We sell toys under our own brand, online only, and want a toy quadcopter with propeller guards for beginners aged 8 and up, flown indoors and outdoors in calm air.
Parcels get dropped and beginners crash, so it must arrive whole and be easy to put right at home.

1. 100,000 a year. The maker is a plastics moulder for toys. Its tools open in a straight line, with side-moving cores only where nothing else works. Assembly is by hand with screwdrivers, without glue.
2. No more than 350 × 350 × 120 mm with guards and propellers fitted, as it ships assembled. No more than 135 g ready to fly.
3. It charges from our USB lead, which is made for one 3.7 V lithium cell and ends in a BT2.0 socket (two 1.0 mm pins, 2.0 mm apart).
4. Flight time 0.12 h, about 7 minutes, at a rated draw of 12 W.
5. Lift of at least 1.25 times its own weight on a full charge. It must still climb at half charge.
6. When it drifts into a flat wall from any side, a push of 1 N on a guard must not bring the blades to the wall.
7. It falls on its back often. Take 100 N on any one rotor hub as the measure; nothing may break.
8. The customer replaces whatever takes the knocks with a small screwdriver, without opening the body, and removes the battery without tools.
9. The pilot can tell front from rear in the air, and can see the craft at dusk.
10. A blocked rotor must not burn out a motor or the wiring.
11. It flies from our 2.4 GHz hand transmitter at up to 50 m.
12. No sharp edges, on the blades included, as EN 71-1 asks.

**Design reasoning**

**Lift from one small cell**

The charging lead fixes a single 3.7 V cell, and 12 W for 0.12 h is 1.44 Wh. A 500 mAh pouch cell holds 1.85 Wh and weighs 15 g. My mass budget is 103 g, but the parts as I draw them add up to about 123 g by estimate, so I use 123 g for every flight sum on the craft as drawn. Each rotor then has to hold 31 g.

The simplest drive is a small propeller straight on each motor shaft. For a given lift, the ideal hover power falls in proportion as the diameter grows. A 55 mm propeller would need 132/55 = 2.4 times the ideal power of a 132 mm one, and this cell can't pay for that. I take 132 mm propellers and gear them down.

The rotors stand at ±77 and ±78 mm from the centre. Neighbours are at least 154 mm apart, which leaves 22 mm between blade tips. Rotors on a diagonal turn the same way and the two diagonals turn oppositely, so the torques cancel in hover.

A coreless motor of 8 × 20 mm gives about 0.77 mN m per ampere. Through 74 : 12 teeth at 90% that is 4.3 mN m at the rotor. I estimate hover at 3.7 mN m and 4,350 rpm, or 0.98 A a motor with its own losses. The drive is rated for 4 mN m and peaks at 5.4. A 7 mm motor is lighter, but I estimate that it would only just carry the craft at half charge, so it loses.

**Keeping fine teeth in mesh through a crash**

Module 0.3 puts the motor 0.3 × 86 / 2 = 12.9 mm from the rotor, and the mesh tolerates 0.1 mm of error either way. I could mould the bearing seats into the body shells, but the lip that lines the shells up has 0.1 mm of play a side, which alone would use up that tolerance. So one carrier holds both the motor and the two rotor bushes, and the shells only trap it. It is polypropylene with 30% glass, which takes up almost no water, so damp doesn't loosen the motor's press fit. Whether the fit outlasts creep round a warm motor has to be tested.

In a fall on its back, the propeller hub closes a 0.2 mm gap and lands on the upper bush and the carrier's rim, on about 12 mm², or 9 MPa. The carrier passes 100 N to two ledges in the pod, 50 N each. Its arms see 50 N × 4.5 mm on a section modulus of about 6.5 mm³, or 35 MPa, and this material stands about 70. Each ledge bears on about 4 mm², or 13 MPa, where plain polypropylene yields at about 25.

The wheel is acetal and the pinion nylon, so unlike plastics rub. The shaft is 2 mm stainless steel in sintered bronze bushes, 13.7 mm apart between centres. Lift pulls the wheel's hub up against a PTFE washer. A pin in the upper shell stops the motor from backing out of mesh.

**A body that opens in one plane**

An open frame under a loose canopy would leave the wires within a beginner's reach. I choose two hollow polypropylene shells, 0.7 mm thick, that meet 73 mm above the floor. Polypropylene dents and springs back where a stiffer, more brittle plastic would crack. Both shells draw straight out of the tool. The cooling slots round the motors have sides that flare both ways, so they need no side cores. Eight spigots find their sockets first, then a 0.35 mm lip slides inside the upper shell's skirt, and twelve screws close the body from below.

The propeller is the exception to straight tools: its cross-screw holes run sideways through the hub.

**Guards: bumper or cage**

Closed rings up to 77 mm in radius would just fit between the rotors. They add 240° of rim to each rotor, about 5.5 mm² × 322 mm, or 1.6 g, and 6.4 g in all before the spokes that hold them. The power budget has no room for that. I use a 120° arc on the outside of each rotor, on four spokes, in polypropylene that gives. A flat wall meets these arcs first from any side. Alone, they would leave a gap of about 93 mm between guard ends at nose and tail and 126 mm at the sides. A chair leg would fit in, and so would a hand, so a polypropylene bar of 4 × 1.4 mm closes each gap. The four bars weigh 3 g with their eight screws. They run 6 mm above the axes of the propeller screws, so that a small screwdriver still passes under them. This is a bumper and no finger guard. Fingers still reach the blades from above and below, so the blades' blow has to be tested on a dummy finger, and the pack warns of it.

Guards, legs and propellers are separate pieces, each held by one screw that is reached from outside. To change a guard, the customer also undoes the bar screw at each of its ends. Two pegs keep a guard from turning and one peg does it for a leg. On the propeller, a flat on the shaft does this and also lines up the screw holes.

**Battery, board and wires**

The cell lies in the belly under a tray that is open below. A foam pad ahead of it presses it against a wall. The door hinges at the front on moulded pins, which the tray traps, and a sprung latch shuts it. The mated plug lies in a hood behind the cell and comes out on its pigtail, where a hand can part it.

The flight board sits above the tray on four silicone grommets, squeezed from 2.5 to 2.25 mm on each face, because gear whine would disturb the gyro. Each arm carries one motor pair and one light pair to a keyed 4-pin plug. Full throttle takes about 5.8 A, and four motors held at 2 A each take 8.1 A with lights and logic, against 9 A for the battery plug. A blocked motor would take about 4.3 A against the arm plug's 2 A, so each motor has a shunt that the controller reads. The firmware must hold 2 A and stop all four motors after 0.3 s.

**Order of work**

Lenses, lights, door and switch go into the lower shell, then the tray with pad and cell, then the board. The four drives are built on the bench and dropped into their pods, and their wires are plugged in. The upper shell closes the body. Legs, guards, propellers and bars follow, and the battery plug is mated last, through the open door.

**Check against the brief**

1. Tools: met but for the propeller's cross holes. It isn't shown that only side cores will do there, so a screw down into the shaft's end has to be worked out first. Volume: cavities and fitting hours for 100,000 a year are still to be planned. Labour: met in part. There is no glue, but bushes, gears and motors need a hand press, and 42 screws are a lot of handwork. Leads come ready soldered and crimped, so that those of a motor and its light click into their shared plug by hand, and I ask the buyer to allow a hand press.
2. Size: met, at 315 × 317 × 105 mm over guards and propellers, of 350 × 350 × 120 mm. Mass: about 123 g by estimate, 129 g with a 0.7 Ah cell, against 135 g, to be weighed.
3. Charging lead: met, with one 3.7 V cell and a BT2.0 plug for 1.0 mm pins 2.0 mm apart.
4. Flight time and power: missed on paper. Hover takes 3.9 A × 3.7 V = 14 W. The cell would be flat after 0.5 Ah / 3.9 A = 7.7 minutes, and 80% of it gives 6.2. A larger cell would eat into the lift at half charge, but it's needed: hover takes 4.2 A at 129 g, and 0.12 h × 4.2 A / 0.8 = 0.63 Ah, so I take 0.7 Ah. Flight time and motor heat are then to be measured, as hover takes 3.9 of the rated 4 mN m, and I ask the buyer whether 16 W will do.
5. Lift: to be tested on a thrust stand. I estimate 1.46 times the weight on a full cell and 1.17 at half charge. At 129 g that is 1.40 and 1.12.
6. Walls: to be tested. The guards stand 14 mm outside the blade tips. I estimate that 1 N moves the middle of a rim by 1 mm and an end, without the help of its bar, by 8 mm, which leaves 6 mm at the worst place.
7. 100 N on a hub: carrier and ledges hold by the sums above. The arms and the seam are to be tested, and so is the packed craft, in a parcel drop.
8. Repairs: met for guards, bars and legs, and the battery comes out by hand. Missed for propellers: they change with one screw, but one of the wrong hand fits any shaft, and both hands come in each colour. Each propeller and its arm must bear a moulded A or B for the hand, as is usual on toy quadcopters.
9. Front and rear: orange propellers in front, white behind, and a light under each arm. Telling the ends apart in flight and visibility at dusk are to be tested.
10. Blocked rotor: to be tested. It rests on firmware that is still to be written.
11. Range: to be tested. The aerial is a 31 mm wire, a quarter wave at 2.4 GHz. The firmware must also speak the protocol of the buyer's transmitter.
12. Edges: blade edges are about 0.7 mm thick with 0.25 mm rounds, and the tip corners are rounded. The EN 71-1 test is still to be done.

One trap remains on the line: the arm plugs of both motor directions are alike, so the fitter has to go by the wire colours. That stays open: the order of work needs a step that checks each motor's direction under power before the upper shell goes on.

Next steps; all four hold up the release, as do the firmware and the other open points above:

1. Test the blades' blow.
2. Make room for the cell, as the model that follows still has the one of 0.5 Ah. At the same density, 0.7 Ah takes 1.4 times the volume, or a thickness of 10.5 mm instead of 7.5, so belly, door and latch have to be drawn about 3 mm deeper.
3. Ask the buyer both questions.
4. Letter the propellers and the arms, which are still plain in the model. The place and height of the letters on the curved skins have to be worked out.

design.py (build123d, millimetres) builds the pieces and their assembly, and ends with product, the parts list, where each made piece names the folder of its shop programs. Its other words: bodies: what moves as one, the first standing still; joins: how the copies of a body hold; joints: a tree, each at 0 in the pose drawn; after: joints that move first; holds_by: the pair that keeps a setting, or hand, or load; lifted: off the floor for this move; stops: copies that meet at the end of a range; couples: gears, screws, belts and cables; cables: drawn only; order: each copy with the way it comes from, and how far; show: about six seconds of the product at work; limbs: a latch, tab or flap that bends as part of its piece; yearly: how many are made in a year; spec: the ratings, loads, sizes and flows of such a product; turn: leaves its place by turning; drives: what moves each axis; balances: it walks, flies, swims or balances; tolerances: datums, sizes and fits that matter, by piece. Part 1 of 2:

FILE: design.py
"""Toy quadcopter. The nose points to -y. Heights are counted from the floor.

The pieces of an arm stand in the arm's frame: origin under the rotor, x outward along the arm.
"""
import math
from bisect import bisect
from functools import cache
from itertools import accumulate

from build123d import *


# ---- Layout
ROTOR_X, ROTOR_Y = 77, 78
ARM_ANGLE = 51  # of each arm, from the x axis
SEAM = 73  # where the two shells meet
WALL = 0.7  # of the polypropylene shells
DRAFT = 1
CORNERS = {"front left": (1, -1), "front right": (-1, -1), "rear right": (-1, 1), "rear left": (1, 1)}
ARMS = [Location((sx * ROTOR_X, sy * ROTOR_Y, 0), (0, 0, sy * (ARM_ANGLE if sx > 0 else 180 - ARM_ANGLE))) for sx, sy in CORNERS.values()]
BLADE_ANGLES = [213, 143, 45, 134]

# ---- Skin. Rows: y, x0, x1, bottom, top, fullness
WING_HALF = [(0, 4, 37, 56, 83, 2.6), (7, 5, 38, 56, 83, 2.6), (16, 7, 42.5, 56.5, 82.5, 2.6), (27, 14, 50, 58, 82, 2.6), (36, 25, 56, 59.5, 81, 2.6),
             (47, 37.5, 63.5, 62, 80, 2.6), (56, 47.5, 70.5, 63.5, 79.5, 2.6), (66, 56, 78.5, 63.7, 79.3, 2.6), (77, 65, 87, 63.7, 79.3, 2.6)]
WING = [(-y, *rest) for y, *rest in WING_HALF[:0:-1]] + WING_HALF  # the two arms of one side, from pod to pod
WING_ROOM, HULL_ROOM = 0.12, 0.1  # the room inside is so much fuller for each mm of wall, which keeps the wall even
# Rows: y, half width, bottom, top, fullness
HULL = [(-45, 19.5, 64.5, 86, 2.2), (-24, 24.5, 62, 93.8, 2.2), (-13, 26.5, 61, 96.6, 2.2), (0, 27.5, 61, 97, 2.2), (16, 27.5, 61, 92.5, 2.4),
        (29, 25.5, 61, 87.5, 2.9), (39, 22.5, 62, 84.5, 3.8), (48, 20, 63, 82.3, 5)]
NOSE, TRANSOM, TRANSOM_LEAN = 17, 46.8, 4  # the length of the nose's dome, and the flat rear face
BACK = [(-18, 14, 68, 91.5, 3.2), (-5, 17, 68, 96.3, 3.4), (7, 17.7, 68, 97.6, 3.6), (19, 16.3, 68, 95.8, 3.5), (32, 12.8, 68, 91.7, 3.1), (45, 8.5, 68, 87, 2.8), (60, 5, 69, 83, 2.6)]
TAIL_CONE = 5  # the back rises out of the canopy and ends as the tail cone
FIN = [(-11, 1.5, 97.6), (-4, 2.8, 99), (4, 4, 99.8), (13, 4.6, 99), (22, 4, 96.6)]  # y, half width, top
FIN_FOOT = 94
GILLS, GILL_FIRST, GILL_PITCH, GILL_WIDE, GILL_SPAN, GILL_SWEEP, GILL_HIGH = 4, 27, 5.5, 2.2, 6, 4, 0.7
# Along the arm: x, half width on top, top
SPINE = [(-54, 4.6, 82), (-37, 3.7, 81.3), (-34, 3.5, 80.6), (-15, 3, 80.4)]
DECK = [(-95, 8.5, 80), (-84, 9.5, 83.6), (-58, 5.2, 83), (-55.5, 4.4, 84.2), (-53.5, 4, 84.2), (-49, 3.2, 80.8)]  # ends in a raised lip
RIDGE_FOOT, RIDGE_FLARE = 76, 22
POD_R, POD_LOW, POD_TOP, POD_LEAN, POD_EDGE = 14.8, 63, 80, 3.5, 1.3
COLLAR_R, COLLAR_TOP = 6, 89
TOWER_R, TOWER_TOP, TOWER_FOOT, TOWER_LEAN, TOWER_EDGE = 5, 93, 76, 6.5, 1.5  # the motor's leads pass its rim at two of the slots
BRIDGE_WIDE, BRIDGE_TOP = 1.6, 86  # from the collar to the motor tower
SLOTS, SLOT_WIDE, SLOT_LOW, SLOT_TOP = 6, 1.7, 81.5, 91
LUG_X, LUG_R, LUG_TOP = 14.3, 2.5, 77.5
BELLY, BELLY_WIDE, BELLY_FRONT, BELLY_REAR, BELLY_CORNER, BELLY_EDGE, BELLY_LEAN = 55, 36, -26, 45, 4, 1.3, 3

# ---- Leg. Rows: height, half width, inner edge, outer edge
LEG = [(0, 6.6, -35, -20), (4, 6.2, -36, -21), (8, 5.4, -37.5, -23.5), (12, 4.4, -39.5, -27.5), (17, 4, -42, -31.5), (27, 4, -49, -38.5), (41, 4.3, -60, -47), (56, 4.9, -75, -57)]
LEG_TOP, LEG_LEAN = LEG[-1][0], 8
SHIN, SHIN_HIGH = [(-27, 1.4), (-41, 1.5), (-44, 2.3), (-62, 2.8)], 0.5  # x, half width: a raised strip down the front of the leg
LEG_WALL, LEG_ROOF, LEG_PAD_WALL = 0.7, 2, 0.8
LEG_STOUT = [(12, 0.1), (17, 0.2), (27, 0.1), (LEG_TOP, 0.9)]  # height, more wall: at the ankle and at the root
LEG_SCREW_X, LEG_PEG_X, LEG_PEG_D, LEG_PEG_HIGH = -70, -62, 3.2, 2.5
LEG_SPLAY = 10  # the front legs are turned out about their screws
LEG_SEATS = [arm * Pos(LEG_SCREW_X, 0) * Rot(0, 0, sx * LEG_SPLAY * (sy < 0)) * Pos(-LEG_SCREW_X, 0) for arm, (sx, sy) in zip(ARMS, CORNERS.values())]

# ---- Guard. Points along one half: x, y, height
INNER_SPOKE = [(6, 9, 81.4), (18, 14, 81.5), (31, 19, 82.2), (46, 23.6, 84), (60, 27, 87.2)]
OUTER_SPOKE = [(5, 11.4, 81.4), (17.5, 16.4, 81.5), (30, 22, 82.2), (42, 28, 84), (52.5, 34, 87)]
RIM = [(0, 79.3, 93.8), (9, 80, 94.4), (17, 81.8, 95.8), (24, 79.8, 93.9), (31, 78.8, 93), (38, 78.8, 93.5), (45, 79.3, 94.8), (52, 78, 95.6), (60, 77.3, 97.6)]  # angle, radius, height
RIM_PEAKS = (2, 6)  # the rows where the spokes end
SPOKE_SIZES = [(0, 2.6), (12, 3.3), (55, 2.7), (100, 2.3)]  # per cent of the way out, diameter: stoutest where it leaves the root
RIM_WIDE, RIM_THICK, RIM_TILT, BALL_D = 3.7, 1.9, 50, 5.4
ROOT_R, ROOT_THICK, ROOT_HALF_ANGLE, GUARD_SCREW_X = 15.2, 2.2, 82, 11.5
GUARD_SEAT = POD_TOP + 1.3  # of the screw's head
GUARD_PEG_D, GUARD_PEG_HIGH, GUARD_PEG_R, GUARD_PEG_ANGLE = 1.8, 1.6, 10.5, 40
GAP_BAR_WIDE, GAP_BAR_THICK, GAP_BAR_ROUND = 4, 1.4, 0.4  # these bars close the gaps between the guards
GAP_BAR_SEAT = RIM[-1][2] + 1.7  # a flat on the ball; a driver for the cross screws passes under the bar

# ---- Propeller. Rows: radius, leading edge, trailing edge, height of the leading edge, of the trailing edge, thickness
PROP_R = 66
BLADE = [(0, 5.6, -19.6, 104.6, 92.6, 1.4), (20, 5.2, -15.6, 104.4, 95.2, 1.1), (44, 4.7, -10.8, 104.2, 98.5, 0.9), (67, 4.2, -6.2, 104, 101.3, 0.8)]
BLADE_PLAN = [(0, 3, 0), (4.5, 5.4, 4), (PROP_R, 4.1, 2.5), (PROP_R, -6.3, 4), (20, -15.5, 2), (3.2, -2.6, 0), (0, -2, 0)]  # radius, across, corner radius
BLADE_EDGE, BLADE_ROUND, CAMBER = 0.7, 0.25, 0.05
HUB_R, HUB_LOW, HUB_WAIST, HUB_TOP, HUB_EYE_D = 3.7, 85.2, 102, 105, 2.2
CROSS_Z, CROSS_SEAT = 93, 1.6  # the cross screw's height, and its head's distance from the axis
FLAT_X, FLAT_LOW = -0.7, 90  # a flat on shaft and hub drives the propeller and lines up the cross holes

# ---- Self-tapping screws: head, head height, counterbore, clearance hole, pilot hole
SCREWS = {1.7: (3.2, 1.4, 3.5, 1.9, 1.3), 1.4: (2.7, 1.15, 3.0, 1.6, 1.1), 1.2: (2.3, 1.0, 2.6, 1.3, 1.0)}
NECK_X = -23.5
SHELL_SCREWS = [*(tuple((arm * Pos(NECK_X, 0)).position)[:2] for arm in ARMS), (31, 0), (-31, 0), (0, -36), (0, 52)]
BOSS_R, SHELL_SEAT, LUG_SEAT = 1.8, SEAM - 2.5, SEAM - 1.1

# ---- How the shells meet: first the spigots, then the ribs, then the lip
LEAD_IN = 0.3
SPIGOT_R, SPIGOT, SPIGOT_PLAY, SOCKET_R = 1.7, 1.5, 0.2, 2.6  # the play takes 0.2% of unequal shrinkage at the neck screws
SKIRT, LIP_PLAY, LIP_THICK, LIP_HIGH = 0.4, 0.1, 0.35, 0.7  # the lower shell's lip stands inside the upper shell's skirt
RIM_WALL = SKIRT + LIP_PLAY + LIP_THICK
SEAM_RIB_LOW, SEAM_RIB_DEEP, SEAM_RIB_THICK = SEAM - 1.2, 1.6, 0.7  # ribs of the upper shell reach behind the lip
SEAM_RIBS = [(12, -41), (35, -41), (50, -57), (42, -14), (55, -35), (42, 14), (55, 35), (31, 36), (48, 56), (15, 46)]  # near these points, and opposite

# ---- Drive: one spur stage, 74 : 12
MODULE, WHEEL_TEETH, PINION_TEETH, SHIFT = 0.3, 74, 12, 0.3
DEDENDUM, WHEEL_THINNING, PINION_THINNING = 1.4, 0.06, 0.03  # the mesh runs with its centres 0.1 off either way
MOTOR_X = -MODULE * (WHEEL_TEETH + PINION_TEETH) / 2
MOTOR_D, MOTOR_L, MOTOR_SHAFT_D, MOTOR_SHAFT_OUT, MOTOR_FACE = 8, 20, 1, 5, 69.8  # 0820 coreless motor
PINION_LOW, PINION_FACE, PINION_BORE = 65.2, 3.2, 0.99
KNURL_D, KNURL_RIDGES = 1.08, 8  # on the motor's shaft
WHEEL_LOW, WHEEL_FACE, WHEEL_WEB, WHEEL_RIM_R, WHEEL_HOLE_D, WHEEL_HOLE_R = 65.6, 1.8, 0.9, 9.8, 5, 6.2
WHEEL_HUB_D, WHEEL_HUB_LOW, WHEEL_HUB_TOP = 4.4, 64.8, 68.4
SHAFT_D, SHAFT_PLAY, SHAFT_TOP, SHAFT_HEAD_D, SHAFT_HEAD_HIGH = 2, 0.04, 94.8, 3, 0.6
PRESS = 0.05  # on the diameter, of a steel part in a plastic one
WASHER_D, WASHER_BORE, WASHER_THICK = 5, 2.2, 0.3
BUSH_D, BUSH_L, BUSH_PRESS = 4, 2.5, 0.03  # each stops on a shoulder
CARRIER_LOW, CARRIER_TOP, CARRIER_R, CARRIER_WEB, SLEEVE_R, SLEEVE_TOP = 68.8, 85, 3, 0.8, 5.2, 77
GRIP_RIBS, GRIP_WIDE, GRIP_HIGH = 3, 1.3, 0.45  # straight ribs hold the motor and leave air round it
MOTOR_PRESS = 0.08  # glass-filled PP takes up no water, and a motor 40 K warm loosens it by 0.01
SEAT_BAND, GRIP_BAND = [-0.04, 0.03], [-0.05, 0.04]  # on the moulded bores for bushes and shafts, and on the motor's ribs: each keeps its press
MOTOR_STOP_R, MOTOR_STOP = 0.6, MOTOR_FACE + MOTOR_L  # a pin in the tower keeps the motor in mesh in a crash
FORK_ROOT, FORK_END, FORK_WIDE, FORK_HIGH, FORK_PLAY = 10.8, 13.3, 3.4, 3, 0.12  # the carrier's arms
SHOULDER_R, GUSSET_HIGH = 5, 8  # 100 N on a hub, in a fall on its back, bends the arms to 35 MPa
KEY_R, KEY_THICK, KEY_HIGH, LEDGE_R = 12.3, 0.9, 2.5, 11.8  # their seats in the pod
VENT_D, VENT_R, VENTS = 6.5, 7.7, 6  # under the gear; the floor between them holds the shaft up while its propeller is off

# ---- Lights under the arms
LENS_IN, LENS_OUT, LENS_HALF, LENS_WALL, LENS_RIM, LENS_SEAT, LENS_LOW = -47, -29, 2.9, 1.1, 1, 65.2, (60.5, 63)
LIGHT_SCREW_X, LIGHT_IN, LIGHT_OUT, LIGHT_HALF, LIGHT_THICK, LIGHT_WIRE_X, LIGHT_WIRE_Y = -50.5, -53.5, -29.5, 2.7, 0.8, -44, 1.05
COMB_X, COMB_GAP, COMB_LOW, COMB_TOP = -55.8, 2.2, 68, 70.5  # a rib that keeps the wires in the middle of the arm

# ---- Battery bay, door and switch
FLOOR = BELLY + WALL
BAY_HALF, BAY_ROOF, BAY_FRONT, BAY_REAR = 13, 65, -19.8, 38.4
PAD_WIDE, PAD_HIGH, PAD_CORNER, PAD_THICK, PAD_SQUEEZE = 27, 8, 1, 4, 1.2  # polyurethane foam, wedged between the walls ahead of the cell; it also gives way to a pack of 43 mm
CELL_L, CELL_W, CELL_T, CELL_TAPE, CELL_FRONT = 41.5, 25, 7.5, 4, BAY_FRONT + PAD_THICK - PAD_SQUEEZE  # 752540 pouch cell
CELL_END, CELL_LEADS_X = CELL_FRONT + CELL_L, (9.8, 11.3)
END_WALL, END_LEAD_IN, LEAD_NOTCH_X, LEAD_NOTCH_TOP = 1.2, 0.7, 8.5, 60.5  # the cell's end bears flat on this wall
HINGE_Y, HINGE_Z, HINGE_HALF, HINGE_PIN_D, HINGE_PIN_L = -24.2, FLOOR + 1.05, 10, 2, 2.8
KNUCKLE_R = HINGE_Z - BELLY
DOOR_SWING = 206  # folded forward, the door lies on the nose, far enough from its pins not to lever them out
HATCH_HALF, HATCH_FRONT, HATCH_REAR, HATCH_PLAY, NOTCH_TOP = 14, CELL_FRONT + 2, 36, 0.25, 60.6  # the cell's nose is tucked in ahead of the hatch
DOOR_WALL, DOOR_THICK = 0.8, 1.9  # thickest where it meets the nose
RUNNER_X, RUNNER_WIDE, CELL_LOW = 5, 3, BELLY + DOOR_THICK  # cell and plug lie level on two runners of the door
DOOR_BACK = [(HINGE_Y, KNUCKLE_R), (HINGE_Y + 2, KNUCKLE_R), (-18, 1.6), (-11, DOOR_THICK), (-3, DOOR_THICK), (5, DOOR_WALL)]  # y, thickness
LATCH_Y, LATCH_HALF, LATCH_TOP, LATCH_WALL, LATCH_BARB, LATCH_CATCH, LATCH_SWING = 30.8, 7.5, 63.8, 1.2, 0.8, FLOOR + 0.2, 10  # 5 N at its tab free it
BARS_Y, BAR_WIDE, EAR_X, EAR_THICK = (-14, 2.5, 19), 5.8, 17.5, 1.4
SWITCH_Y, SWITCH_L, SWITCH_W, SWITCH_H, SWITCH_TRAVEL = 41.6, 8.5, 3.7, 3.5, 2  # SS12D00
POCKET_HIGH, POCKET_WALL, HOLDER_GAP = 2.5, 0.9, 6.6  # the switch drops into a pocket, and a fork of the tray, open for its leads, holds it down

# ---- Flight board
BOARD_HALF, BOARD_FRONT, BOARD_REAR, BOARD_CORNER, BOARD_Z, BOARD_THICK = 17, -18, 29, 2, 70, 0.8
BOARD_SCREWS = [(x, y) for x in (-11, 11) for y in (BARS_Y[0], BARS_Y[-1])]
BOARD_TOP = BOARD_Z + BOARD_THICK
BOARD_HOLE_D, DAMPER_BORE, DAMPER_D, DAMPER_FLANGE, DAMPER_GAP = 4, 3, 5.4, 2.5, 2.25  # M3 damping grommet, squeezed 10% on each face of the board
BOARD_POST_D, BOARD_POST_TOP, COLLAR_HEAD_D, COLLAR_HEAD_THICK = 2.85, BOARD_TOP + DAMPER_GAP, 4.5, 0.4  # the screw's collar stops on the post
PITCH, PIN_HOLE, SOCKET_HIGH, SOCKET_NEAR, SOCKET_FAR, PLUG_OUT = 2, 0.75, 6, 1.7, 2.8, 1.8  # JST PH
BANANA_D, CELL_PLUG_LONG, CELL_PLUG_WIDE, CELL_PLUG_KEY, CELL_SOCKET_L, CELL_PLUG_IN, CELL_PLUG_OUT = 1, 6.2, 3.4, 1, 8, 4, 6  # BT2.0 pair, both on leads
CRADLE_X, CRADLE_PLAY = -8.1, 0.2  # the mated pair lies across the hatch behind the cell, and drops out when the door opens
CRADLE_Y = CELL_END + END_WALL + CRADLE_PLAY + CELL_PLUG_WIDE / 2
ARM_SOCKETS = [(sx * 14.2, 2.5 + sy * 6.3, -sx * 90) for sx, sy in CORNERS.values()]  # x, y, angle
SWITCH_SOCKET = (7, 26.2, 0)
PIGTAIL_AT, PIGTAIL_HOLE, PIGTAIL_TOP = (-8, 25.2), 1.1, 81  # its slack arches under the canopy, so that the socket comes 25 mm out of the hatch
AERIAL_AT, AERIAL_UP, AERIAL_OUT, AERIAL_D = (-5, -16.2), 7, 24, 0.7  # a quarter wave at 2.4 GHz
WIRE_D, CELL_WIRE_D = 0.6, 1.3  # 30 and 24 AWG


# ---------------------------------------------------------------- smooth bodies
ALONG_Y = Plane((0, 0, 0), x_dir=(0, 1, 0), z_dir=(0, 0, 1))
ALONG_Z = Plane((0, 0, 0), x_dir=(0, 0, 1), z_dir=(1, 0, 0))
PAST = 0.3  # a room reaches so far past the rim of its shell


def tan(degrees):
    return math.tan(math.radians(degrees))


def polar(radius, degrees):
    return radius * math.cos(math.radians(degrees)), radius * math.sin(math.radians(degrees))


def section(x, y0, y1, z0, z1, n, mid, slope, side):
    """Half an outline across X, above or below mid. n: 2 is an ellipse, 3 is fuller. It leans in by slope, the draft."""
    y, half, high = (y0 + y1) / 2, (y1 - y0) / 2, (z1 if side > 0 else z0) - mid
    lean = min(slope * abs(high), 0.6 * half)
    turns = [k * math.pi / 400 for k in range(401)]
    rise = [math.sin(t) ** (2 / n) if 0 < k < 400 else 0 for k, t in enumerate(turns)]
    fine = [Vector(x, y + (half - lean * r) * math.copysign(abs(math.cos(t)) ** (2 / n), math.cos(t)), mid + high * r) for t, r in zip(turns, rise)]
    run = [0, *accumulate((b - a).length for a, b in zip(fine, fine[1:]))]
    spots = [(bisect(run, s := run[-1] * k / 12) - 1, s) for k in range(1, 12)]
    points = [fine[0], *(fine[i] + (fine[i + 1] - fine[i]) * ((s - run[i]) / (run[i + 1] - run[i])) for i, s in spots), fine[-1]]
    ways = [Vector(0, -lean, way * high).normalized() * (run[-1] / 12) for way in (1, -1)]
    return Wire([Edge.make_spline(points, ways, parameters=list(range(13)), scale=False), Edge.make_line((x, y0, mid), (x, y1, mid))])


def dome(first, second, depth):
    """Rows that close the end at first, over depth."""
    out = []
    for f in (min(0.2, 2.4 / (first[2] - first[1])), 0.3, 0.4, 0.5, 0.6, 0.7, 0.8, 0.87, 0.93, 0.97, 0.99, 1):
        along = depth * (1 - math.sqrt(1 - f * f)) / (second[0] - first[0])
        x, y0, y1, z0, z1, n, mid = (a + (b - a) * along for a, b in zip(first, second))
        out.append((x, y0 * f, y1 * f, mid + (z0 - mid) * f, mid + (z1 - mid) * f, n, mid))
    return out


def even(rows, count, sized=5):
    """So many rows at even steps, on curves that pass through the given ones and never overshoot them."""
    steps = [math.hypot(b[0] - a[0], max(abs(v - u) for u, v in zip(a[1:sized], b[1:sized]))) for a, b in zip(rows, rows[1:])]
    rates = [[(v - u) / h for u, v in zip(a, b)] for a, b, h in zip(rows, rows[1:], steps)]
    slopes = [rates[0], *([2 * p * q / (p + q) if p * q > 0 else 0 for p, q in zip(a, b)] for a, b in zip(rates, rates[1:])), rates[-1]]
    out = []
    for i in range(count):
        s, k = i * sum(steps) / (count - 1), 0
        while k < len(steps) - 1 and s > steps[k]:
            s, k = s - steps[k], k + 1
        t, h = s / steps[k], steps[k]
        out.append([(1 + 2 * t) * (1 - t) ** 2 * a + t * (1 - t) ** 2 * h * p + t * t * (3 - 2 * t) * b + t * t * (t - 1) * h * q for a, b, p, q in zip(rows[k], rows[k + 1], slopes[k], slopes[k + 1])])
    return out


def body(rows, side, wall=0.0, start=None, end=None, draft=2, at=ALONG_Y, count=27):
    """Half a smooth solid through rows (x, y0, y1, z0, z1, n, mid); with wall, the room inside it. start, end: the depth of a dome there."""
    def steep(rows, k, i):
        a, b = rows[max(k - 1, 0)], rows[min(k + 1, len(rows) - 1)]
        return min(math.hypot(1, (b[i] - a[i]) / (b[0] - a[0])), 4)

    rows = [(r[0], *(r[i] + wall * steep(rows, k, i) * (1 if i % 2 else -1) for i in range(1, 5)), r[5], r[6] - side * PAST * bool(wall)) for k, r in enumerate(rows)]
    for way, how in ((1, start), (-1, end)):
        first, *rest = rows[::way]
        first = (first[0] + way * (wall if how else -PAST * bool(wall)), *first[1:])
        rows = ((dome(first, rest[0], way * (how - wall)) if how else [first]) + rest)[::way]
    rows = even(rows, count)
    return Solid.make_loft([at * section(*r, tan(draft) * max(steep(rows, k, 1), steep(rows, k, 2)), side) for k, r in enumerate(rows)])


def centred(rows, wall=0.0):
    """Rows of a body on the middle line; an elliptic section needs no fuller room."""
    return [(y, -half, half, low, top, n + HULL_ROOM * wall * (n - 2), SEAM) for y, half, low, top, n in rows]


def turned(points, at=(0, 0), rounds=()):
    """A solid of revolution about an upright axis, from (radius, height) corners; rounds: (corner, radius)."""
    with BuildSketch(Plane.XZ) as profile:
        Polygon(*points, align=None)
        for corner, radius in rounds:
            fillet(profile.vertices().sort_by_distance((*points[corner], 0))[0], radius)
    return Pos(*at) * Rot(0, 0, 97) * Solid.revolve(profile.sketch.face(), 360, Axis.Z)


def post(radius, tip, foot, at=(0, 0), draft=DRAFT):
    """A round post or core pin: radius at the height tip, and wider by its draft toward foot."""
    return turned([(0, tip), (radius, tip), (radius + abs(foot - tip) * tan(draft), foot), (0, foot)], at)


def block(x0, x1, y0, y1, tip, foot, draft=DRAFT, corner=0.0):
    """A rib or pocket: x0 to x1 and y0 to y1 at the height tip, and wider by its draft toward foot."""
    high = abs(foot - tip)
    more = high * tan(draft)
    face = Face.make_rect(x1 - x0 + 2 * more, y1 - y0 + 2 * more)
    if corner:
        face = face.fillet_2d(corner + more, face.vertices())
    solid = Solid.extrude_taper(face, (0, 0, high), draft) if draft else Solid.extrude(face, (0, 0, high))
    return Location(((x0 + x1) / 2, (y0 + y1) / 2, foot), (180 * (tip < foot), 0, 0)) * solid


def on_arms(*solids):
    return [arm * solid for arm in ARMS for solid in solids]


def ridge(rows, wall):
    """A flat-topped ridge along the top of an arm."""
    wires = []
    for k, (x, half, top) in enumerate(rows):
        x += wall * ((k == 0) - (k == len(rows) - 1))
        foot = half + (top - RIDGE_FOOT) * tan(RIDGE_FLARE) - 1.08 * wall
        wires.append(Wire.make_polygon([(x, -foot, RIDGE_FOOT), (x, foot, RIDGE_FOOT), (x, half - 0.68 * wall, top - wall), (x, 0.68 * wall - half, top - wall)]))
    return Solid.make_loft(wires, ruled=True)


def pod(height, wall):
    """Half the drum that holds a gear, from the seam up or down to height."""
    side = 1 if height > SEAM else -1
    rim, end, radius = SEAM - side * PAST * bool(wall), height - side * wall, POD_R - wall
    return turned([(0, rim), (radius, rim), (radius - abs(end - rim) * tan(POD_LEAN), end), (0, end)], rounds=[(2, POD_EDGE - wall)])


def tower_radius(z, wall=0.0):
    return TOWER_R + (TOWER_TOP - z) * tan(TOWER_LEAN) - wall


def tower(wall):
    top, foot = TOWER_TOP - wall, TOWER_FOOT - wall
    return turned([(0, foot), (tower_radius(foot, wall), foot), (tower_radius(top, wall), top), (0, top)], (MOTOR_X, 0), [(2, TOWER_EDGE - wall)])


def belly(wall):
    top = SEAM + PAST * bool(wall)
    box = block(wall - BELLY_WIDE / 2, BELLY_WIDE / 2 - wall, BELLY_FRONT + wall, BELLY_REAR - wall, BELLY + wall, top, BELLY_LEAN, BELLY_CORNER - wall)
    return box.fillet(BELLY_EDGE - wall, box.faces().sort_by(Axis.Z)[0].edges())


def leg_pad(wall):
    """The flat under an arm that carries on the outline of the leg."""
    _, half, inner, outer = LEG[-1]
    return block(inner + wall, outer - 0.5 - wall, wall - half, half - wall, LEG_TOP + wall, LEG_TOP + 9, 6, 3 - wall)


def main_bodies(side, wall):
    """The upper (side 1) or lower (side -1) halves of hull, wings, back and pods; with wall, the rooms inside them."""
    wing = body([(*sizes, n + WING_ROOM * wall, SEAM) for *sizes, n in WING], side, wall, count=33)
    hull = body(centred(HULL, wall), side, wall, start=NOSE, count=33).split(Plane((0, TRANSOM - wall, SEAM), z_dir=(0, 1, side * tan(TRANSOM_LEAN))), Keep.BOTTOM)
    return hull, [wing, Rot(0, 0, 180) * wing], body(centred(BACK, wall), side, wall, end=TAIL_CONE, count=41), on_arms(pod(POD_TOP if side > 0 else POD_LOW, wall))


@cache
def hollow_form(side, wall):
    """Half the airframe as one solid; with wall, the room inside it."""
    hull, wings, back, pods = main_bodies(side, wall)
    with BuildPart() as form:
        add(hull)
        add(wings)
        add(back)
        if side > 0:
            add(pods)
            add(on_arms(ridge(SPINE, wall).fuse(ridge(DECK, wall)), tower(wall)))
        else:
            add(belly(wall))
            add(pods + [seat * leg_pad(wall * LEG_PAD_WALL / WALL) for seat in LEG_SEATS])
    return form.part


@cache
def seam_outline(wall):
    """The airframe's plan at the seam, so far inside its skin."""
    hull, wings, back, pods = main_bodies(-1, wall)
    rims = [solid.faces().sort_by(Axis.Z)[-1].outer_wire() for solid in (hull, back, *wings, *pods)]
    around = Face.make_rect(4 * ROTOR_X, 4 * ROTOR_Y).cut(*(Face(Pos(0, 0, -SEAM - PAST * bool(wall)) * rim) for rim in rims))
    return Face(around.face().inner_wires()[0])


def seam_band(wall, low, top):
    return Solid.extrude(Pos(0, 0, low) * seam_outline(wall), (0, 0, top - low))


def seam_ribs(top):
    """Ribs that hang from the upper shell, with their tips bevelled toward the lip. x runs inward from the lip."""
    step = SEAM + LIP_HIGH + LIP_PLAY
    side = [(LIP_PLAY + 0.5, SEAM_RIB_LOW), (SEAM_RIB_DEEP, SEAM_RIB_LOW), (SEAM_RIB_DEEP + 0.2, top), (-LIP_THICK, top), (-LIP_THICK, step), (LIP_PLAY, step), (LIP_PLAY, SEAM - 0.4)]
    rib = Rot(0, 0, -90) * across(side, 1) & block(-1, 3, -SEAM_RIB_THICK / 2, SEAM_RIB_THICK / 2, SEAM_RIB_LOW - 0.1, SEAM + 15, 0.6)
    outline, ribs = seam_outline(RIM_WALL), []
    for near in [(sx * x, y, 0) for x, y in SEAM_RIBS for sx in (1, -1)]:
        at = outline.outer_wire().closest_points(near)[0]
        inward = at - seam_outline(0).outer_wire().closest_points(at)[0]
        ribs.append(Plane(at, x_dir=inward, z_dir=(0, 0, 1)) * rib)
    return ribs


def gills():
    """Swept ribs across the spine, ahead of the tail cone."""
    with BuildSketch(Plane.XY.offset(SEAM + 10)) as plan:
        with Locations(*[(0, GILL_FIRST + k * GILL_PITCH) for k in range(GILLS)]):
            Polygon((-GILL_SPAN, -GILL_SWEEP), (0, 0), (GILL_SPAN, -GILL_SWEEP), (GILL_SPAN, GILL_WIDE - GILL_SWEEP), (0, GILL_WIDE), (-GILL_SPAN, GILL_WIDE - GILL_SWEEP), align=None)
    crown = Pos(0, 0, GILL_HIGH) * body(centred(BACK), 1, end=TAIL_CONE, count=41)
    return [solid for face in plan.sketch.faces() for solid in (Solid.extrude(face, (0, 0, 20)) & crown).solids()]


def fin(wall):
    """The dorsal fin; with wall, the room inside it."""
    rows = [(y, -half, half, FIN_FOOT - 1, top, 2, FIN_FOOT) for y, half, top in FIN]
    return body(rows, 1, wall, start=3, end=4, count=21)


def pin(diameter, low, top, at=(0, 0)):
    return Solid.make_cylinder(diameter / 2, top - low, Plane((*at, low)))


def peg(radius, tip, foot, at=(0, 0), draft=0.0, lead=LEAD_IN):
    """A post whose tip is chamfered."""
    return turned([(0, tip), (radius - lead, tip), (radius, tip + math.copysign(lead, foot - tip)), (radius + (abs(foot - tip) - lead) * tan(draft), foot), (0, foot)], at)


def seat_for(radius, floor, mouth, at=(0, 0)):
    """A round hole whose mouth is chamfered; it runs on past the mouth."""
    out = math.copysign(LEAD_IN, mouth - floor)
    return turned([(0, floor), (radius, floor), (radius, mouth - out), (radius + 1.5 * LEAD_IN, mouth + out / 2), (0, mouth + out / 2)], at)


def across(points, half):
    """A side view (y, z) drawn out to both sides of the middle."""
    return Solid.extrude(Face(Wire.make_polygon([(-half, y, z) for y, z in points])), (2 * half, 0, 0))


def guard_pegs():
    return [polar(GUARD_PEG_R, side * GUARD_PEG_ANGLE) for side in (1, -1)]


def slot_waist(z):
    """The radius at which a slot is narrowest: it runs from the inside of the wall at its foot to the outside at its head."""
    foot, head = tower_radius(SLOT_LOW, WALL) + 0.04, tower_radius(SLOT_TOP) - 0.04
    return foot + (head - foot) * (z - SLOT_LOW) / (SLOT_TOP - SLOT_LOW)


def tower_slots():
    """Cooling slots round a motor tower. Their sides flare both ways, so that they need no slides."""
    wires = []
    for z, half in ((SLOT_LOW, SLOT_WIDE / 4), (SLOT_LOW + 0.5, SLOT_WIDE / 2), (SLOT_TOP - 0.5, SLOT_WIDE / 2), (SLOT_TOP, SLOT_WIDE / 4)):
        x = math.sqrt(slot_waist(z) ** 2 - half**2)
        side = [(x - 1.2, half + 0.3), (x, half), (x + 1.2, half + 0.5)]
        wires.append(Wire.make_polygon([(u, v, z) for u, v in side] + [(u, -v, z) for u, v in side[::-1]]))
    cutter = Solid.make_loft(wires, ruled=True)
    return [Pos(MOTOR_X, 0) * Rot(0, 0, (k + 0.5) * 360 / SLOTS) * cutter for k in range(SLOTS)]


# ---------------------------------------------------------------- airframe
@cache
def make_upper_shell():
    pilot = SCREWS[1.7][4]
    collar = turned([(COLLAR_R - WALL - 0.3, POD_TOP - 0.4), (COLLAR_R, POD_TOP - 0.4), (COLLAR_R - 0.15, COLLAR_TOP), (COLLAR_R - WALL - 0.15, COLLAR_TOP)])
    bridge = block(MOTOR_X + tower_radius(BRIDGE_TOP) - 0.5, 0.6 - COLLAR_R, -BRIDGE_WIDE / 2, BRIDGE_WIDE / 2, BRIDGE_TOP, POD_TOP - 0.4)
    lug = turned([(0, SEAM), (LUG_R, SEAM), (LUG_R - 0.1, LUG_TOP), (0, LUG_TOP)], (LUG_X, 0), [(2, 1.5)])
    spigots, ribs = [peg(SPIGOT_R, SEAM - SPIGOT, 92, at, 0.6) for at in SHELL_SCREWS], seam_ribs(SEAM + 12)
    with BuildPart() as room:
        add([hollow_form(1, WALL), fin(WALL)])
        add(seam_band(SKIRT, SEAM - 2 * PAST, SEAM + LIP_HIGH + LIP_PLAY))
        add(spigots + ribs + on_arms(post(LUG_R - 0.3, SEAM - 1, POD_TOP, (LUG_X, 0)).fuse(post(BOSS_R, GUARD_SEAT - 6.4, POD_TOP, (GUARD_SCREW_X, 0)))), mode=Mode.SUBTRACT)
        add(on_arms(post(MOTOR_STOP_R, MOTOR_STOP, TOWER_TOP, (MOTOR_X, 0))), mode=Mode.SUBTRACT)
    with BuildPart() as shell:
        add(hollow_form(1, 0))
        add([fin(0), *gills(), *on_arms(collar.fuse(bridge), lug), *(tip.split(Plane.XY.offset(SEAM + 0.5), Keep.BOTTOM) for tip in spigots + ribs)])
        add(room.part, mode=Mode.SUBTRACT)
        pod_holes = [seat_for(CARRIER_R + 0.15, POD_TOP + 1, POD_TOP - WALL), *(pin(GUARD_PEG_D + 0.1, POD_TOP - 2, POD_TOP + 1, at) for at in guard_pegs()),
                     pin(pilot, GUARD_SEAT - 5.6, POD_TOP + 1, (GUARD_SCREW_X, 0)), pin(SCREWS[1.4][4], SEAM - 1, LUG_SEAT + 4.6, (LUG_X, 0))]
        add(on_arms(*tower_slots(), *pod_holes) + [pin(pilot, SEAM - SPIGOT - 1, SHELL_SEAT + 7.3, at) for at in SHELL_SCREWS], mode=Mode.SUBTRACT)
    return shell.part


def lens_block(more, tip, foot, draft=DRAFT):
    return block(LENS_IN - more, LENS_OUT + more, -LENS_HALF - more, LENS_HALF + more, tip, foot, draft, LENS_HALF + more - 0.3)


def vent_places():
    return [polar(VENT_R, (k + 0.5) * 360 / VENTS) for k in range(VENTS)]


def screw_well(size, seat, low, at):
    """A counterbore from below, with the clearance hole above its seat."""
    _, _, bore, clear, _ = SCREWS[size]
    return turned([(0, low), (bore / 2 + (seat - low) * tan(0.6), low), (bore / 2, seat), (clear / 2, seat), (clear / 2, SEAM + 1), (0, SEAM + 1)], at)


def tray_screws():
    return [(side * EAR_X, BARS_Y[1]) for side in (1, -1)]


def hinge_notch(rear):
    """The door's neck swings through this notch in the front edge of the belly; it also lets air in to the cell and the board."""
    return block(-HINGE_HALF - 0.2, HINGE_HALF + 0.2, BELLY_FRONT - 2, rear, NOTCH_TOP, BELLY - 1)


def switch_block(more, tip, foot, draft=DRAFT):
    return block(-SWITCH_L / 2 - more, SWITCH_L / 2 + more, SWITCH_Y - SWITCH_W / 2 - more, SWITCH_Y + SWITCH_W / 2 + more, tip, foot, draft)


@cache
def make_lower_shell():
    under = BELLY - 1
    key = block(KEY_R, POD_R + 1, -KEY_THICK / 2, KEY_THICK / 2, CARRIER_LOW + KEY_HIGH, CARRIER_LOW - 1)
    key = key.chamfer(LEAD_IN, None, key.faces().sort_by(Axis.Z)[-1].edges())
    seats = [Rot(0, 0, turn) * block(LEDGE_R, POD_R, -FORK_WIDE / 2, FORK_WIDE / 2, CARRIER_LOW, POD_LOW).fuse(key) for turn in (90, -90)]
    rim = FLOOR + POCKET_HIGH
    pocket = switch_block(0.1 + POCKET_WALL, rim, under) - switch_block(0.1, FLOOR - 0.1, rim + 1, 0.6).fuse(switch_block(0.05, rim - 0.6, rim + 0.1, 35))
    curb = lens_block(0.1 + WALL, LENS_SEAT, under).fuse(post(BOSS_R - 0.3, LENS_SEAT, under, (LIGHT_SCREW_X, 0)), block(LIGHT_SCREW_X, LENS_IN, -0.9, 0.9, LENS_SEAT, under))
    comb = block(COMB_X - 0.35, COMB_X + 0.35, -16, 16, COMB_TOP, under, 0.5) - block(COMB_X - 2, COMB_X + 2, -COMB_GAP, COMB_GAP, COMB_LOW, SEAM, 8)
    leg_rib = block(LEG_SCREW_X - 0.4, LEG_SCREW_X + 0.4, -8, 8, LEG_TOP + 5, under, 0.6)  # leads the screw's pull into the sides of the pad
    leg_bosses = [post(BOSS_R, LEG_TOP + 5.5, under, (LEG_SCREW_X, 0)).fuse(leg_rib), post(LEG_PEG_D / 2 + WALL, LEG_TOP + LEG_PEG_HIGH, under, (LEG_PEG_X, 0))]
    with BuildPart() as room:
        add(hollow_form(-1, WALL))
        add(seam_band(RIM_WALL, under, SEAM + 1), mode=Mode.INTERSECT)
        add(seam_band(RIM_WALL, SEAM + PAST, SEAM + 2 * LIP_HIGH))
        add([pocket] + [post(SOCKET_R, SEAM, under, at, 0.6) for at in SHELL_SCREWS] + [post(BOSS_R, BAY_ROOF, under, at, 0.6) for at in tray_screws()]
            + on_arms(post(LUG_R - 0.2, SEAM + 1, POD_LOW - 1, (LUG_X, 0), 0.6), *seats, curb, comb) + [seat * boss for seat in LEG_SEATS for boss in leg_bosses], mode=Mode.SUBTRACT)
    with BuildPart() as shell:
        add(hollow_form(-1, 0))
        add(on_arms(post(LUG_R - 0.15, POD_LOW + 1.5, SEAM, (LUG_X, 0))))
        add(seam_band(SKIRT + LIP_PLAY, SEAM, SEAM + LIP_HIGH).cut(*on_arms(pin(2 * LUG_R + 0.4, SEAM - 1, SEAM + 2, (LUG_X, 0)))))
        add(room.part, mode=Mode.SUBTRACT)
        wells = [screw_well(1.7, SHELL_SEAT, under, at).fuse(seat_for(SPIGOT_R + SPIGOT_PLAY, SEAM - SPIGOT, SEAM, at)) for at in SHELL_SCREWS]
        arm_holes = [screw_well(1.4, LUG_SEAT, POD_LOW - 1, (LUG_X, 0)), lens_block(0.1, LENS_SEAT + 1, under, 0.6), pin(SCREWS[1.4][4], LENS_SEAT - 3.8, LENS_SEAT + 1, (LIGHT_SCREW_X, 0)),
                     *(pin(VENT_D, POD_LOW - 1, POD_LOW + WALL + 0.2, at) for at in vent_places())]
        leg_holes = [pin(SCREWS[1.7][4], under, LEG_TOP + 6, (LEG_SCREW_X, 0)), pin(LEG_PEG_D + 0.1, under, LEG_TOP + 3, (LEG_PEG_X, 0))]
        add(wells + on_arms(*arm_holes) + [seat * hole for seat in LEG_SEATS for hole in leg_holes] + [pin(SCREWS[1.7][4], BAY_ROOF - 5, BAY_ROOF + 1, at) for at in tray_screws()], mode=Mode.SUBTRACT)
        with BuildSketch(Plane.XY.offset(under)):
            with Locations((0, (HATCH_FRONT + HATCH_REAR) / 2)):
                Rectangle(2 * HATCH_HALF, HATCH_REAR - HATCH_FRONT)
            with Locations((0, SWITCH_Y)):
                RectangleRounded(SWITCH_TRAVEL + 3, 2.5, 0.4)
        extrude(amount=FLOOR + 0.1 - under, mode=Mode.SUBTRACT)
        add(hinge_notch(HATCH_FRONT + 1), mode=Mode.SUBTRACT)
    return shell.part


def leg_form(wall, more=(), roof=0.0):
    """The leg as one solid; with wall, the room inside it. The wall is thicker at the heights in more, and ends under a roof."""
    rows = [(z, extra - half, half - extra, inner - 2, outer - extra, 3, inner) for z, half, inner, outer in LEG for extra in [dict(more).get(z, 0)]]
    form = body(rows, 1, wall, draft=LEG_LEAN, at=ALONG_Z, count=29)
    return form.split(Plane.XY.offset(LEG_TOP - roof), Keep.BOTTOM) if roof else form


def read_off(rows, at):
    """The second value of the rows, on straight lines between them, where the first is at."""
    k = min(max(bisect([row[0] for row in rows], at), 1), len(rows) - 1)
    (a, u), (b, v) = rows[k - 1], rows[k]
    return u + (v - u) * (at - a) / (b - a)


def shin():
    """The strip on the leg's front: the leg's own skin, moved outward and cut to its plan."""
    plan = Face(Wire.make_polygon([(x, side * half, 0) for side in (1, -1) for x, half in SHIN[::side]]))
    return Pos(SHIN_HIGH, 0) * leg_form(0) & Solid.extrude(plan, (0, 0, LEG_TOP + 1))


def make_leg():
    """A bowed channel, open toward the belly and the floor."""
    with BuildPart() as leg:
        add([leg_form(0), shin()])
        add(leg_form(LEG_WALL, LEG_STOUT, LEG_ROOF), mode=Mode.SUBTRACT)
        add(turned([(0, LEG_TOP), (LEG_PEG_D / 2, LEG_TOP), (LEG_PEG_D / 2, LEG_TOP + LEG_PEG_HIGH - 0.4), (LEG_PEG_D / 2 - 0.4, LEG_TOP + LEG_PEG_HIGH), (0, LEG_TOP + LEG_PEG_HIGH)], (LEG_PEG_X, 0)))
        add(pin(SCREWS[1.7][3], LEG_TOP - LEG_ROOF - 1, LEG_TOP + 1, (LEG_SCREW_X, 0)), mode=Mode.SUBTRACT)
    return leg.part


def bar(points, less):
    """A round, tapering bar through points that run outward along the arm; less flattens it."""
    wires = []
    for k, point in enumerate(points):
        way = Vector(points[min(k + 1, len(points) - 1)]) - Vector(points[max(k - 1, 0)])
        size = read_off(SPOKE_SIZES, 100 * k / (len(points) - 1))
        wires.append(Plane(point, x_dir=Vector(0, 0, 1).cross(way), z_dir=way) * Wire([Edge.make_ellipse(size / 2, (size - less) / 2)]))
    return Solid.make_loft(wires)


def rim_point(angle, radius, z):
    return (*polar(radius, angle), z)


def spoke_line(points, peak):
    """The middle of a spoke: a bow from the root to the knee, and from there straight to a peak of the rim."""
    knee, end = Vector(points[-1]), Vector(rim_point(*RIM[peak]))
    steps = round((end - knee).length / 3.5)
    return [*map(tuple, even(points, 17, 3)), *(tuple(knee + (end - knee) * (k / steps)) for k in range(1, steps + 1))]


def rim_line():
    return even([(-angle, *rest) for angle, *rest in RIM[:0:-1]] + RIM, 49, 2)


def make_guard():
    with BuildPart() as guard:
        with BuildSketch(Plane.XY.offset(POD_TOP)) as root:  # a crescent round the collar
            Circle(ROOT_R)
            Circle(COLLAR_R + 0.2, mode=Mode.SUBTRACT)
            Polygon((0, 0), polar(30, -ROOT_HALF_ANGLE), (30, -30), (30, 30), polar(30, ROOT_HALF_ANGLE), align=None, mode=Mode.INTERSECT)
            fillet(root.vertices(), 1.5)
        extrude(amount=ROOT_THICK)
        tilt = [Plane(rim_point(*row), x_dir=(*polar(math.cos(math.radians(RIM_TILT)), row[0]), math.sin(math.radians(RIM_TILT))), z_dir=(*polar(1, row[0] + 90), 0)) for row in rim_line()]
        add(Solid.make_loft([plane * Wire([Edge.make_ellipse(RIM_WIDE / 2, RIM_THICK / 2)]) for plane in tilt]))
        for side in (1, -1):
            for points, peak, less in ((INNER_SPOKE, RIM_PEAKS[0], 0), (OUTER_SPOKE, RIM_PEAKS[1], 0.15)):
                add(bar([(x, side * y, z) for x, y, z in spoke_line(points, peak)], less))
            with Locations(rim_point(side * RIM[-1][0], *RIM[-1][1:])):
                Sphere(BALL_D / 2)
        add([peg(GUARD_PEG_D / 2, POD_TOP - GUARD_PEG_HIGH, POD_TOP, at) for at in guard_pegs()])
        root_screw = (GUARD_SCREW_X, 0)
        cuts = [pin(SCREWS[1.7][3], POD_TOP - 1, GUARD_SEAT + 0.1, root_screw), pin(SCREWS[1.7][2], GUARD_SEAT, POD_TOP + ROOT_THICK + 1, root_screw)]
        for side in (1, -1):  # a flat and a pilot hole for a bar
            end = rim_point(side * RIM[-1][0], *RIM[-1][1:])[:2]
            cuts += [pin(BALL_D, GAP_BAR_SEAT, GAP_BAR_SEAT + 2, end), pin(SCREWS[1.4][4], GAP_BAR_SEAT + GAP_BAR_THICK - 4.6, GAP_BAR_SEAT + 1, end)]
        add(cuts, mode=Mode.SUBTRACT)
    return guard.part


def guard_end(side):
    """Where the rim of the rear left guard ends: toward the tail (1) or toward the side (-1)."""
    return (ARMS[3] * Pos(*rim_point(side * RIM[-1][0], *RIM[-1][1:]))).position


def gap_bar(half):
    """A flat bar along x, with a screw hole at each end."""
    with BuildPart() as strap:
        with BuildSketch():
            SlotCenterToCenter(2 * half, GAP_BAR_WIDE)
        extrude(amount=GAP_BAR_THICK)
        for level in (0, -1):
            fillet(strap.edges().group_by(Axis.Z)[level], GAP_BAR_ROUND)
        add([pin(SCREWS[1.4][3], -1, GAP_BAR_THICK + 1, (side * half, 0)) for side in (1, -1)], mode=Mode.SUBTRACT)
    return strap.part


def make_end_bar():
    return gap_bar(guard_end(1).X)


def make_side_bar():
    return gap_bar(guard_end(-1).Y)


def blade_section(radius, lead, trail, z_lead, z_trail, thick, lift):
    """Points over the chord of a cambered blade; lift is 1 on its back, -1 on its face and 0 between."""
    points = []
    for f in (0, 0.1, 0.25, 0.45, 0.65, 0.85, 1):
        swell = math.sin(math.pi * f ** 0.7)
        z = z_lead + (z_trail - z_lead) * f + CAMBER * (lead - trail) * 4 * f * (1 - f)
        points.append((radius, lead + (trail - lead) * f, z + lift * (BLADE_EDGE + (thick - BLADE_EDGE) * swell) / 2))
    return points


def flat_cut(x, low, ramp):
    """What a flat at x takes off the end of a shaft, from the height low; it begins with a ramp."""
    return Rot(0, 0, -90) * across([(x, low + ramp), (x, SHAFT_TOP + 1), (-SHAFT_D, SHAFT_TOP + 1), (-SHAFT_D, low), (-SHAFT_D / 2 - 0.1, low)], SHAFT_D)


def hub_bore():
    bore = turned([(0, HUB_LOW - 1), (SHAFT_D / 2 + 0.3, HUB_LOW - 1), (SHAFT_D / 2 + 0.3, HUB_LOW), (SHAFT_D / 2, HUB_LOW + 0.3), (SHAFT_D / 2, SHAFT_TOP + 0.2), (0, SHAFT_TOP + 0.2)])
    return bore - flat_cut(FLAT_X - SHAFT_PLAY / 2, FLAT_LOW + 0.3, 0.8)


def hub_eye():
    return post(HUB_EYE_D / 2 - 0.3, SHAFT_TOP + 0.2, HUB_TOP + 1, draft=1.8)


def cross_holes(reach=HUB_R + 1):
    """For the cross screw: the head's side at +x, and the pilot hole beyond the shaft."""
    _, _, bore, clear, pilot = SCREWS[1.2]
    across = Pos(0, 0, CROSS_Z) * Rot(0, 90, 0)
    return [across * pin(clear, 0, reach).fuse(pin(bore, CROSS_SEAT, reach)), across * pin(pilot, -reach, 0)]


@cache
def make_anticlockwise_propeller():
    wires = []
    for radius, lead, trail, *rest in BLADE:
        back, face = (blade_section(radius, lead + 0.4, trail - 0.4, *rest, lift) for lift in (1, -1))
        wires.append(Wire([Edge.make_spline(back), Edge.make_line(back[-1], face[-1]), Edge.make_spline(face[::-1]), Edge.make_line(face[0], back[0])]))
    with BuildSketch(Plane.XY.offset(HUB_LOW)) as plan:
        Polygon(*[corner[:2] for corner in BLADE_PLAN[::-1]], align=None)
        for x, y, radius in BLADE_PLAN:
            if radius:
                fillet(plan.vertices().sort_by_distance((x, y, 0))[0], radius)
    blade = (Solid.make_loft(wires) & Solid.extrude(plan.sketch.face(), (0, 0, 25))).solid()
    blade = blade.fillet(BLADE_ROUND, [edge for face in blade.faces().sort_by(SortBy.AREA)[-2:] for edge in face.edges() if edge.bounding_box().max.X > HUB_R])
    with BuildPart() as propeller:
        add(turned([(0, HUB_LOW), (HUB_R - 0.2, HUB_LOW), (HUB_R, HUB_WAIST), (HUB_R - 0.05, HUB_TOP), (0, HUB_TOP)], rounds=[(3, 0.8)]))
        with PolarLocations(0, 2):
            add(blade)
        add([hub_bore(), hub_eye(), *cross_holes()], mode=Mode.SUBTRACT)
    return propeller.part


def make_clockwise_propeller():
    return mirror(make_anticlockwise_propeller(), Plane.XZ)


# ---------------------------------------------------------------- drive
def gear_outline(teeth, shift, thinning):
    """Involute spur teeth of 20 degrees, the first on +x."""
    pitch = MODULE * teeth / 2
    base, root, tip = pitch * math.cos(math.radians(20)), pitch - MODULE * (DEDENDUM - shift), pitch + MODULE * (1 + shift)
    involute = lambda r: math.degrees(math.tan(a := math.acos(min(base / r, 1))) - a)
    half = lambda r: math.degrees((MODULE * (math.pi / 2 + 2 * shift * tan(20)) - thinning) / (2 * pitch)) + involute(pitch) - involute(r)
    radii = [root, (max(root, base) + tip) / 2, tip]
    edges = []
    for k in range(teeth):
        rising, falling = ([polar(r, k * 360 / teeth + side * half(r)) for r in radii[::-side]] for side in (-1, 1))
        edges += [Edge.make_three_point_arc(*rising), Edge.make_line(rising[-1], falling[0]), Edge.make_three_point_arc(*falling), Edge.make_line(falling[-1], polar(root, (k + 1) * 360 / teeth - half(root)))]
    return Face(Wire(edges))


def led_in_bore(diameter, low, top, lead=0.2):
    r = diameter / 2
    return turned([(0, low), (r + lead, low), (r, low + lead), (r, top - lead), (r + lead, top), (0, top)])

def make_main_gear():
    with BuildPart() as gear:
        extrude(Pos(0, 0, WHEEL_LOW) * gear_outline(WHEEL_TEETH, -SHIFT, WHEEL_THINNING), WHEEL_FACE, dir=(0, 0, 1))
        recess = (WHEEL_FACE - WHEEL_WEB) / 2
        add([pin(2 * WHEEL_RIM_R, z, z + recess) for z in (WHEEL_LOW, WHEEL_LOW + WHEEL_FACE - recess)], mode=Mode.SUBTRACT)
        add(pin(WHEEL_HUB_D, WHEEL_HUB_LOW, WHEEL_HUB_TOP))
        add([pin(WHEEL_HOLE_D, WHEEL_LOW, WHEEL_LOW + WHEEL_FACE, polar(WHEEL_HOLE_R, 60 * k)) for k in range(6)], mode=Mode.SUBTRACT)
        add(led_in_bore(SHAFT_D - PRESS, WHEEL_HUB_LOW, WHEEL_HUB_TOP), mode=Mode.SUBTRACT)
    return gear.part


def make_pinion():
    with BuildPart() as pinion:
        extrude(Pos(0, 0, PINION_LOW) * gear_outline(PINION_TEETH, SHIFT, PINION_THINNING), PINION_FACE, dir=(0, 0, 1))
        add(led_in_bore(PINION_BORE, PINION_LOW, PINION_LOW + PINION_FACE, 0.12), mode=Mode.SUBTRACT)
    return pinion.part


def make_rotor_shaft():
    """A headed pin: knurled in the gear, ground where it runs, with a flat and a cross hole for the propeller."""
    low, seat, run = WHEEL_HUB_LOW - SHAFT_HEAD_HIGH, SHAFT_D / 2, (SHAFT_D - SHAFT_PLAY) / 2
    with BuildPart() as shaft:
        add(turned([(0, low), (SHAFT_HEAD_D / 2, low), (SHAFT_HEAD_D / 2, WHEEL_HUB_LOW), (seat, WHEEL_HUB_LOW), (seat, WHEEL_HUB_TOP), (run, WHEEL_HUB_TOP),
                    (run, SHAFT_TOP - 0.3), (run - 0.3, SHAFT_TOP), (0, SHAFT_TOP)], rounds=[(1, 0.2)]))
        add(flat_cut(FLAT_X, FLAT_LOW, 0), mode=Mode.SUBTRACT)
        with Locations(Location((0, 0, CROSS_Z), (0, 90, 0))):
            Cylinder(SCREWS[1.2][3] / 2, 2 * SHAFT_D, mode=Mode.SUBTRACT)
    return shaft.part


def make_carrier():
    """Bearing tower and motor sleeve in one, so that the gears keep their distance; its forks sit on the pod's ledges."""
    roof, seat, waist = POD_TOP - WALL, (BUSH_D - BUSH_PRESS) / 2, SHAFT_D / 2 + 0.6
    grip, slot = (MOTOR_D - MOTOR_PRESS) / 2, KEY_THICK / 2 + FORK_PLAY
    with BuildPart() as carrier:
        add([peg(CARRIER_R, CARRIER_TOP, CARRIER_LOW, draft=0.6, lead=0.4), post(SLEEVE_R, SLEEVE_TOP, CARRIER_LOW, (MOTOR_X, 0), 0.6)])
        add(block(MOTOR_X + SLEEVE_R - 0.5, 0.5 - CARRIER_R, -CARRIER_WEB / 2, CARRIER_WEB / 2, SLEEVE_TOP - 0.5, CARRIER_LOW, 0.6))
        with BuildSketch(Plane.XY.offset(CARRIER_LOW)):
            Rectangle(FORK_WIDE - 0.6, 2 * FORK_ROOT + 1)
            with Locations((MOTOR_X / 2, 0)):
                Rectangle(-MOTOR_X, FORK_WIDE - 0.6)
        extrude(amount=CARRIER_WEB + 0.1)
        with BuildSketch(Plane.YZ) as gusset:  # it runs out over the ledges, and its shoulders bear under the roof of the pod
            half = [(LEDGE_R, CARRIER_LOW), (LEDGE_R, CARRIER_LOW + FORK_HIGH), (SHOULDER_R + 0.1, CARRIER_LOW + GUSSET_HIGH), (SHOULDER_R, roof)]
            Polygon(*half, *[(-y, z) for y, z in half[::-1]], align=None)
        add(Solid.extrude(Pos(-1, 0) * gusset.sketch.face(), (2, 0, 0)) & block(-CARRIER_WEB / 2, CARRIER_WEB / 2, -POD_R, POD_R, roof + 1, CARRIER_LOW - 1, 0.6))
        fork = block(-FORK_WIDE / 2, FORK_WIDE / 2, FORK_ROOT, FORK_END, CARRIER_LOW + FORK_HIGH, CARRIER_LOW, 0.6)
        fork -= block(-slot, slot, KEY_R - 0.15, POD_R, CARRIER_LOW - 0.1, CARRIER_LOW + FORK_HIGH + 0.1, 0.6)
        with PolarLocations(0, 2):
            add(fork)
        middle = (CARRIER_LOW + CARRIER_TOP) / 2
        add(turned([(0, CARRIER_LOW), (seat + 0.2, CARRIER_LOW), (seat, CARRIER_LOW + 0.2), (seat, CARRIER_LOW + BUSH_L), (waist + 0.1, CARRIER_LOW + BUSH_L), (waist, middle),
                    (waist + 0.1, CARRIER_TOP - BUSH_L), (seat, CARRIER_TOP - BUSH_L), (seat, CARRIER_TOP - 0.2), (seat + 0.2, CARRIER_TOP), (0, CARRIER_TOP)]), mode=Mode.SUBTRACT)
        add(turned([(0, CARRIER_LOW), (2.5, CARRIER_LOW), (2.5, MOTOR_FACE), (grip + GRIP_HIGH - 0.1, MOTOR_FACE), (grip + GRIP_HIGH, SLEEVE_TOP), (0, SLEEVE_TOP)], (MOTOR_X, 0)), mode=Mode.SUBTRACT)
        with BuildSketch(Plane.XZ) as rib:
            Polygon((grip, MOTOR_FACE), (grip + GRIP_HIGH + 0.2, MOTOR_FACE), (grip + GRIP_HIGH + 0.2, SLEEVE_TOP), (grip + GRIP_HIGH, SLEEVE_TOP), (grip, SLEEVE_TOP - 1), align=None)
        spread = math.degrees(GRIP_WIDE / grip)
        add([Pos(MOTOR_X, 0) * Rot(0, 0, (k + 0.5) * 360 / GRIP_RIBS - spread / 2) * Solid.revolve(rib.sketch.face(), spread, Axis.Z) for k in range(GRIP_RIBS)])
    return carrier.part


# ---------------------------------------------------------------- lights
def lens_cup(wall):
    """The lens under its flange; its bottom follows the slope of the arm."""
    bottom = Plane((LENS_IN, 0, LENS_LOW[0] + wall), z_dir=(LENS_LOW[0] - LENS_LOW[1], 0, LENS_OUT - LENS_IN))
    return lens_block(-wall - 0.05, LENS_LOW[0] - 1, LENS_SEAT + LENS_WALL + 0.5 * bool(wall), 0.6).split(bottom, Keep.TOP)


def make_lens():
    top = LENS_SEAT + LENS_WALL
    with BuildPart() as lens:
        add(lens_cup(0))
        with BuildSketch(Plane.XY.offset(LENS_SEAT)):
            with Locations(((LIGHT_IN + LENS_OUT + LENS_RIM) / 2, 0)):
                RectangleRounded(LENS_OUT + LENS_RIM - LIGHT_IN, 2 * (LENS_HALF + LENS_RIM), 2)
            with Locations((LIGHT_SCREW_X, 0)):
                Circle(SCREWS[1.4][3] / 2, mode=Mode.SUBTRACT)
        extrude(amount=LENS_WALL)
        with Locations(*[((LENS_IN + LENS_OUT) / 2, side * (LENS_HALF + LENS_RIM - LENS_WALL / 2), top + LIGHT_THICK / 2) for side in (1, -1)]):
            Box(8, LENS_WALL, LIGHT_THICK)  # these lips keep the light board in line
        add(lens_cup(LENS_WALL), mode=Mode.SUBTRACT)
    return lens.part


def make_light_board():
    with BuildPart() as board:
        with BuildSketch():
            with Locations(((LIGHT_IN + LIGHT_OUT) / 2, 0)):
                Rectangle(LIGHT_OUT - LIGHT_IN, 2 * LIGHT_HALF)
            with Locations((LIGHT_SCREW_X, 0)):
                Circle(SCREWS[1.4][3] / 2, mode=Mode.SUBTRACT)
            with Locations((LIGHT_WIRE_X, LIGHT_WIRE_Y), (LIGHT_WIRE_X, -LIGHT_WIRE_Y)):
                Circle(PIN_HOLE / 2, mode=Mode.SUBTRACT)
        extrude(amount=LIGHT_THICK)
    return board.part


# ---------------------------------------------------------------- battery bay
def bay_form(wall):
    """The tray's outside; with wall, the room inside it."""
    more = WALL - wall
    return block(-BAY_HALF - more, BAY_HALF + more, BAY_FRONT - more, BAY_REAR + more, BAY_ROOF + more, FLOOR - PAST * bool(wall))


def both_sides(x0, x1, *rest):
    return [block(x0, x1, *rest), block(-x1, -x0, *rest)]
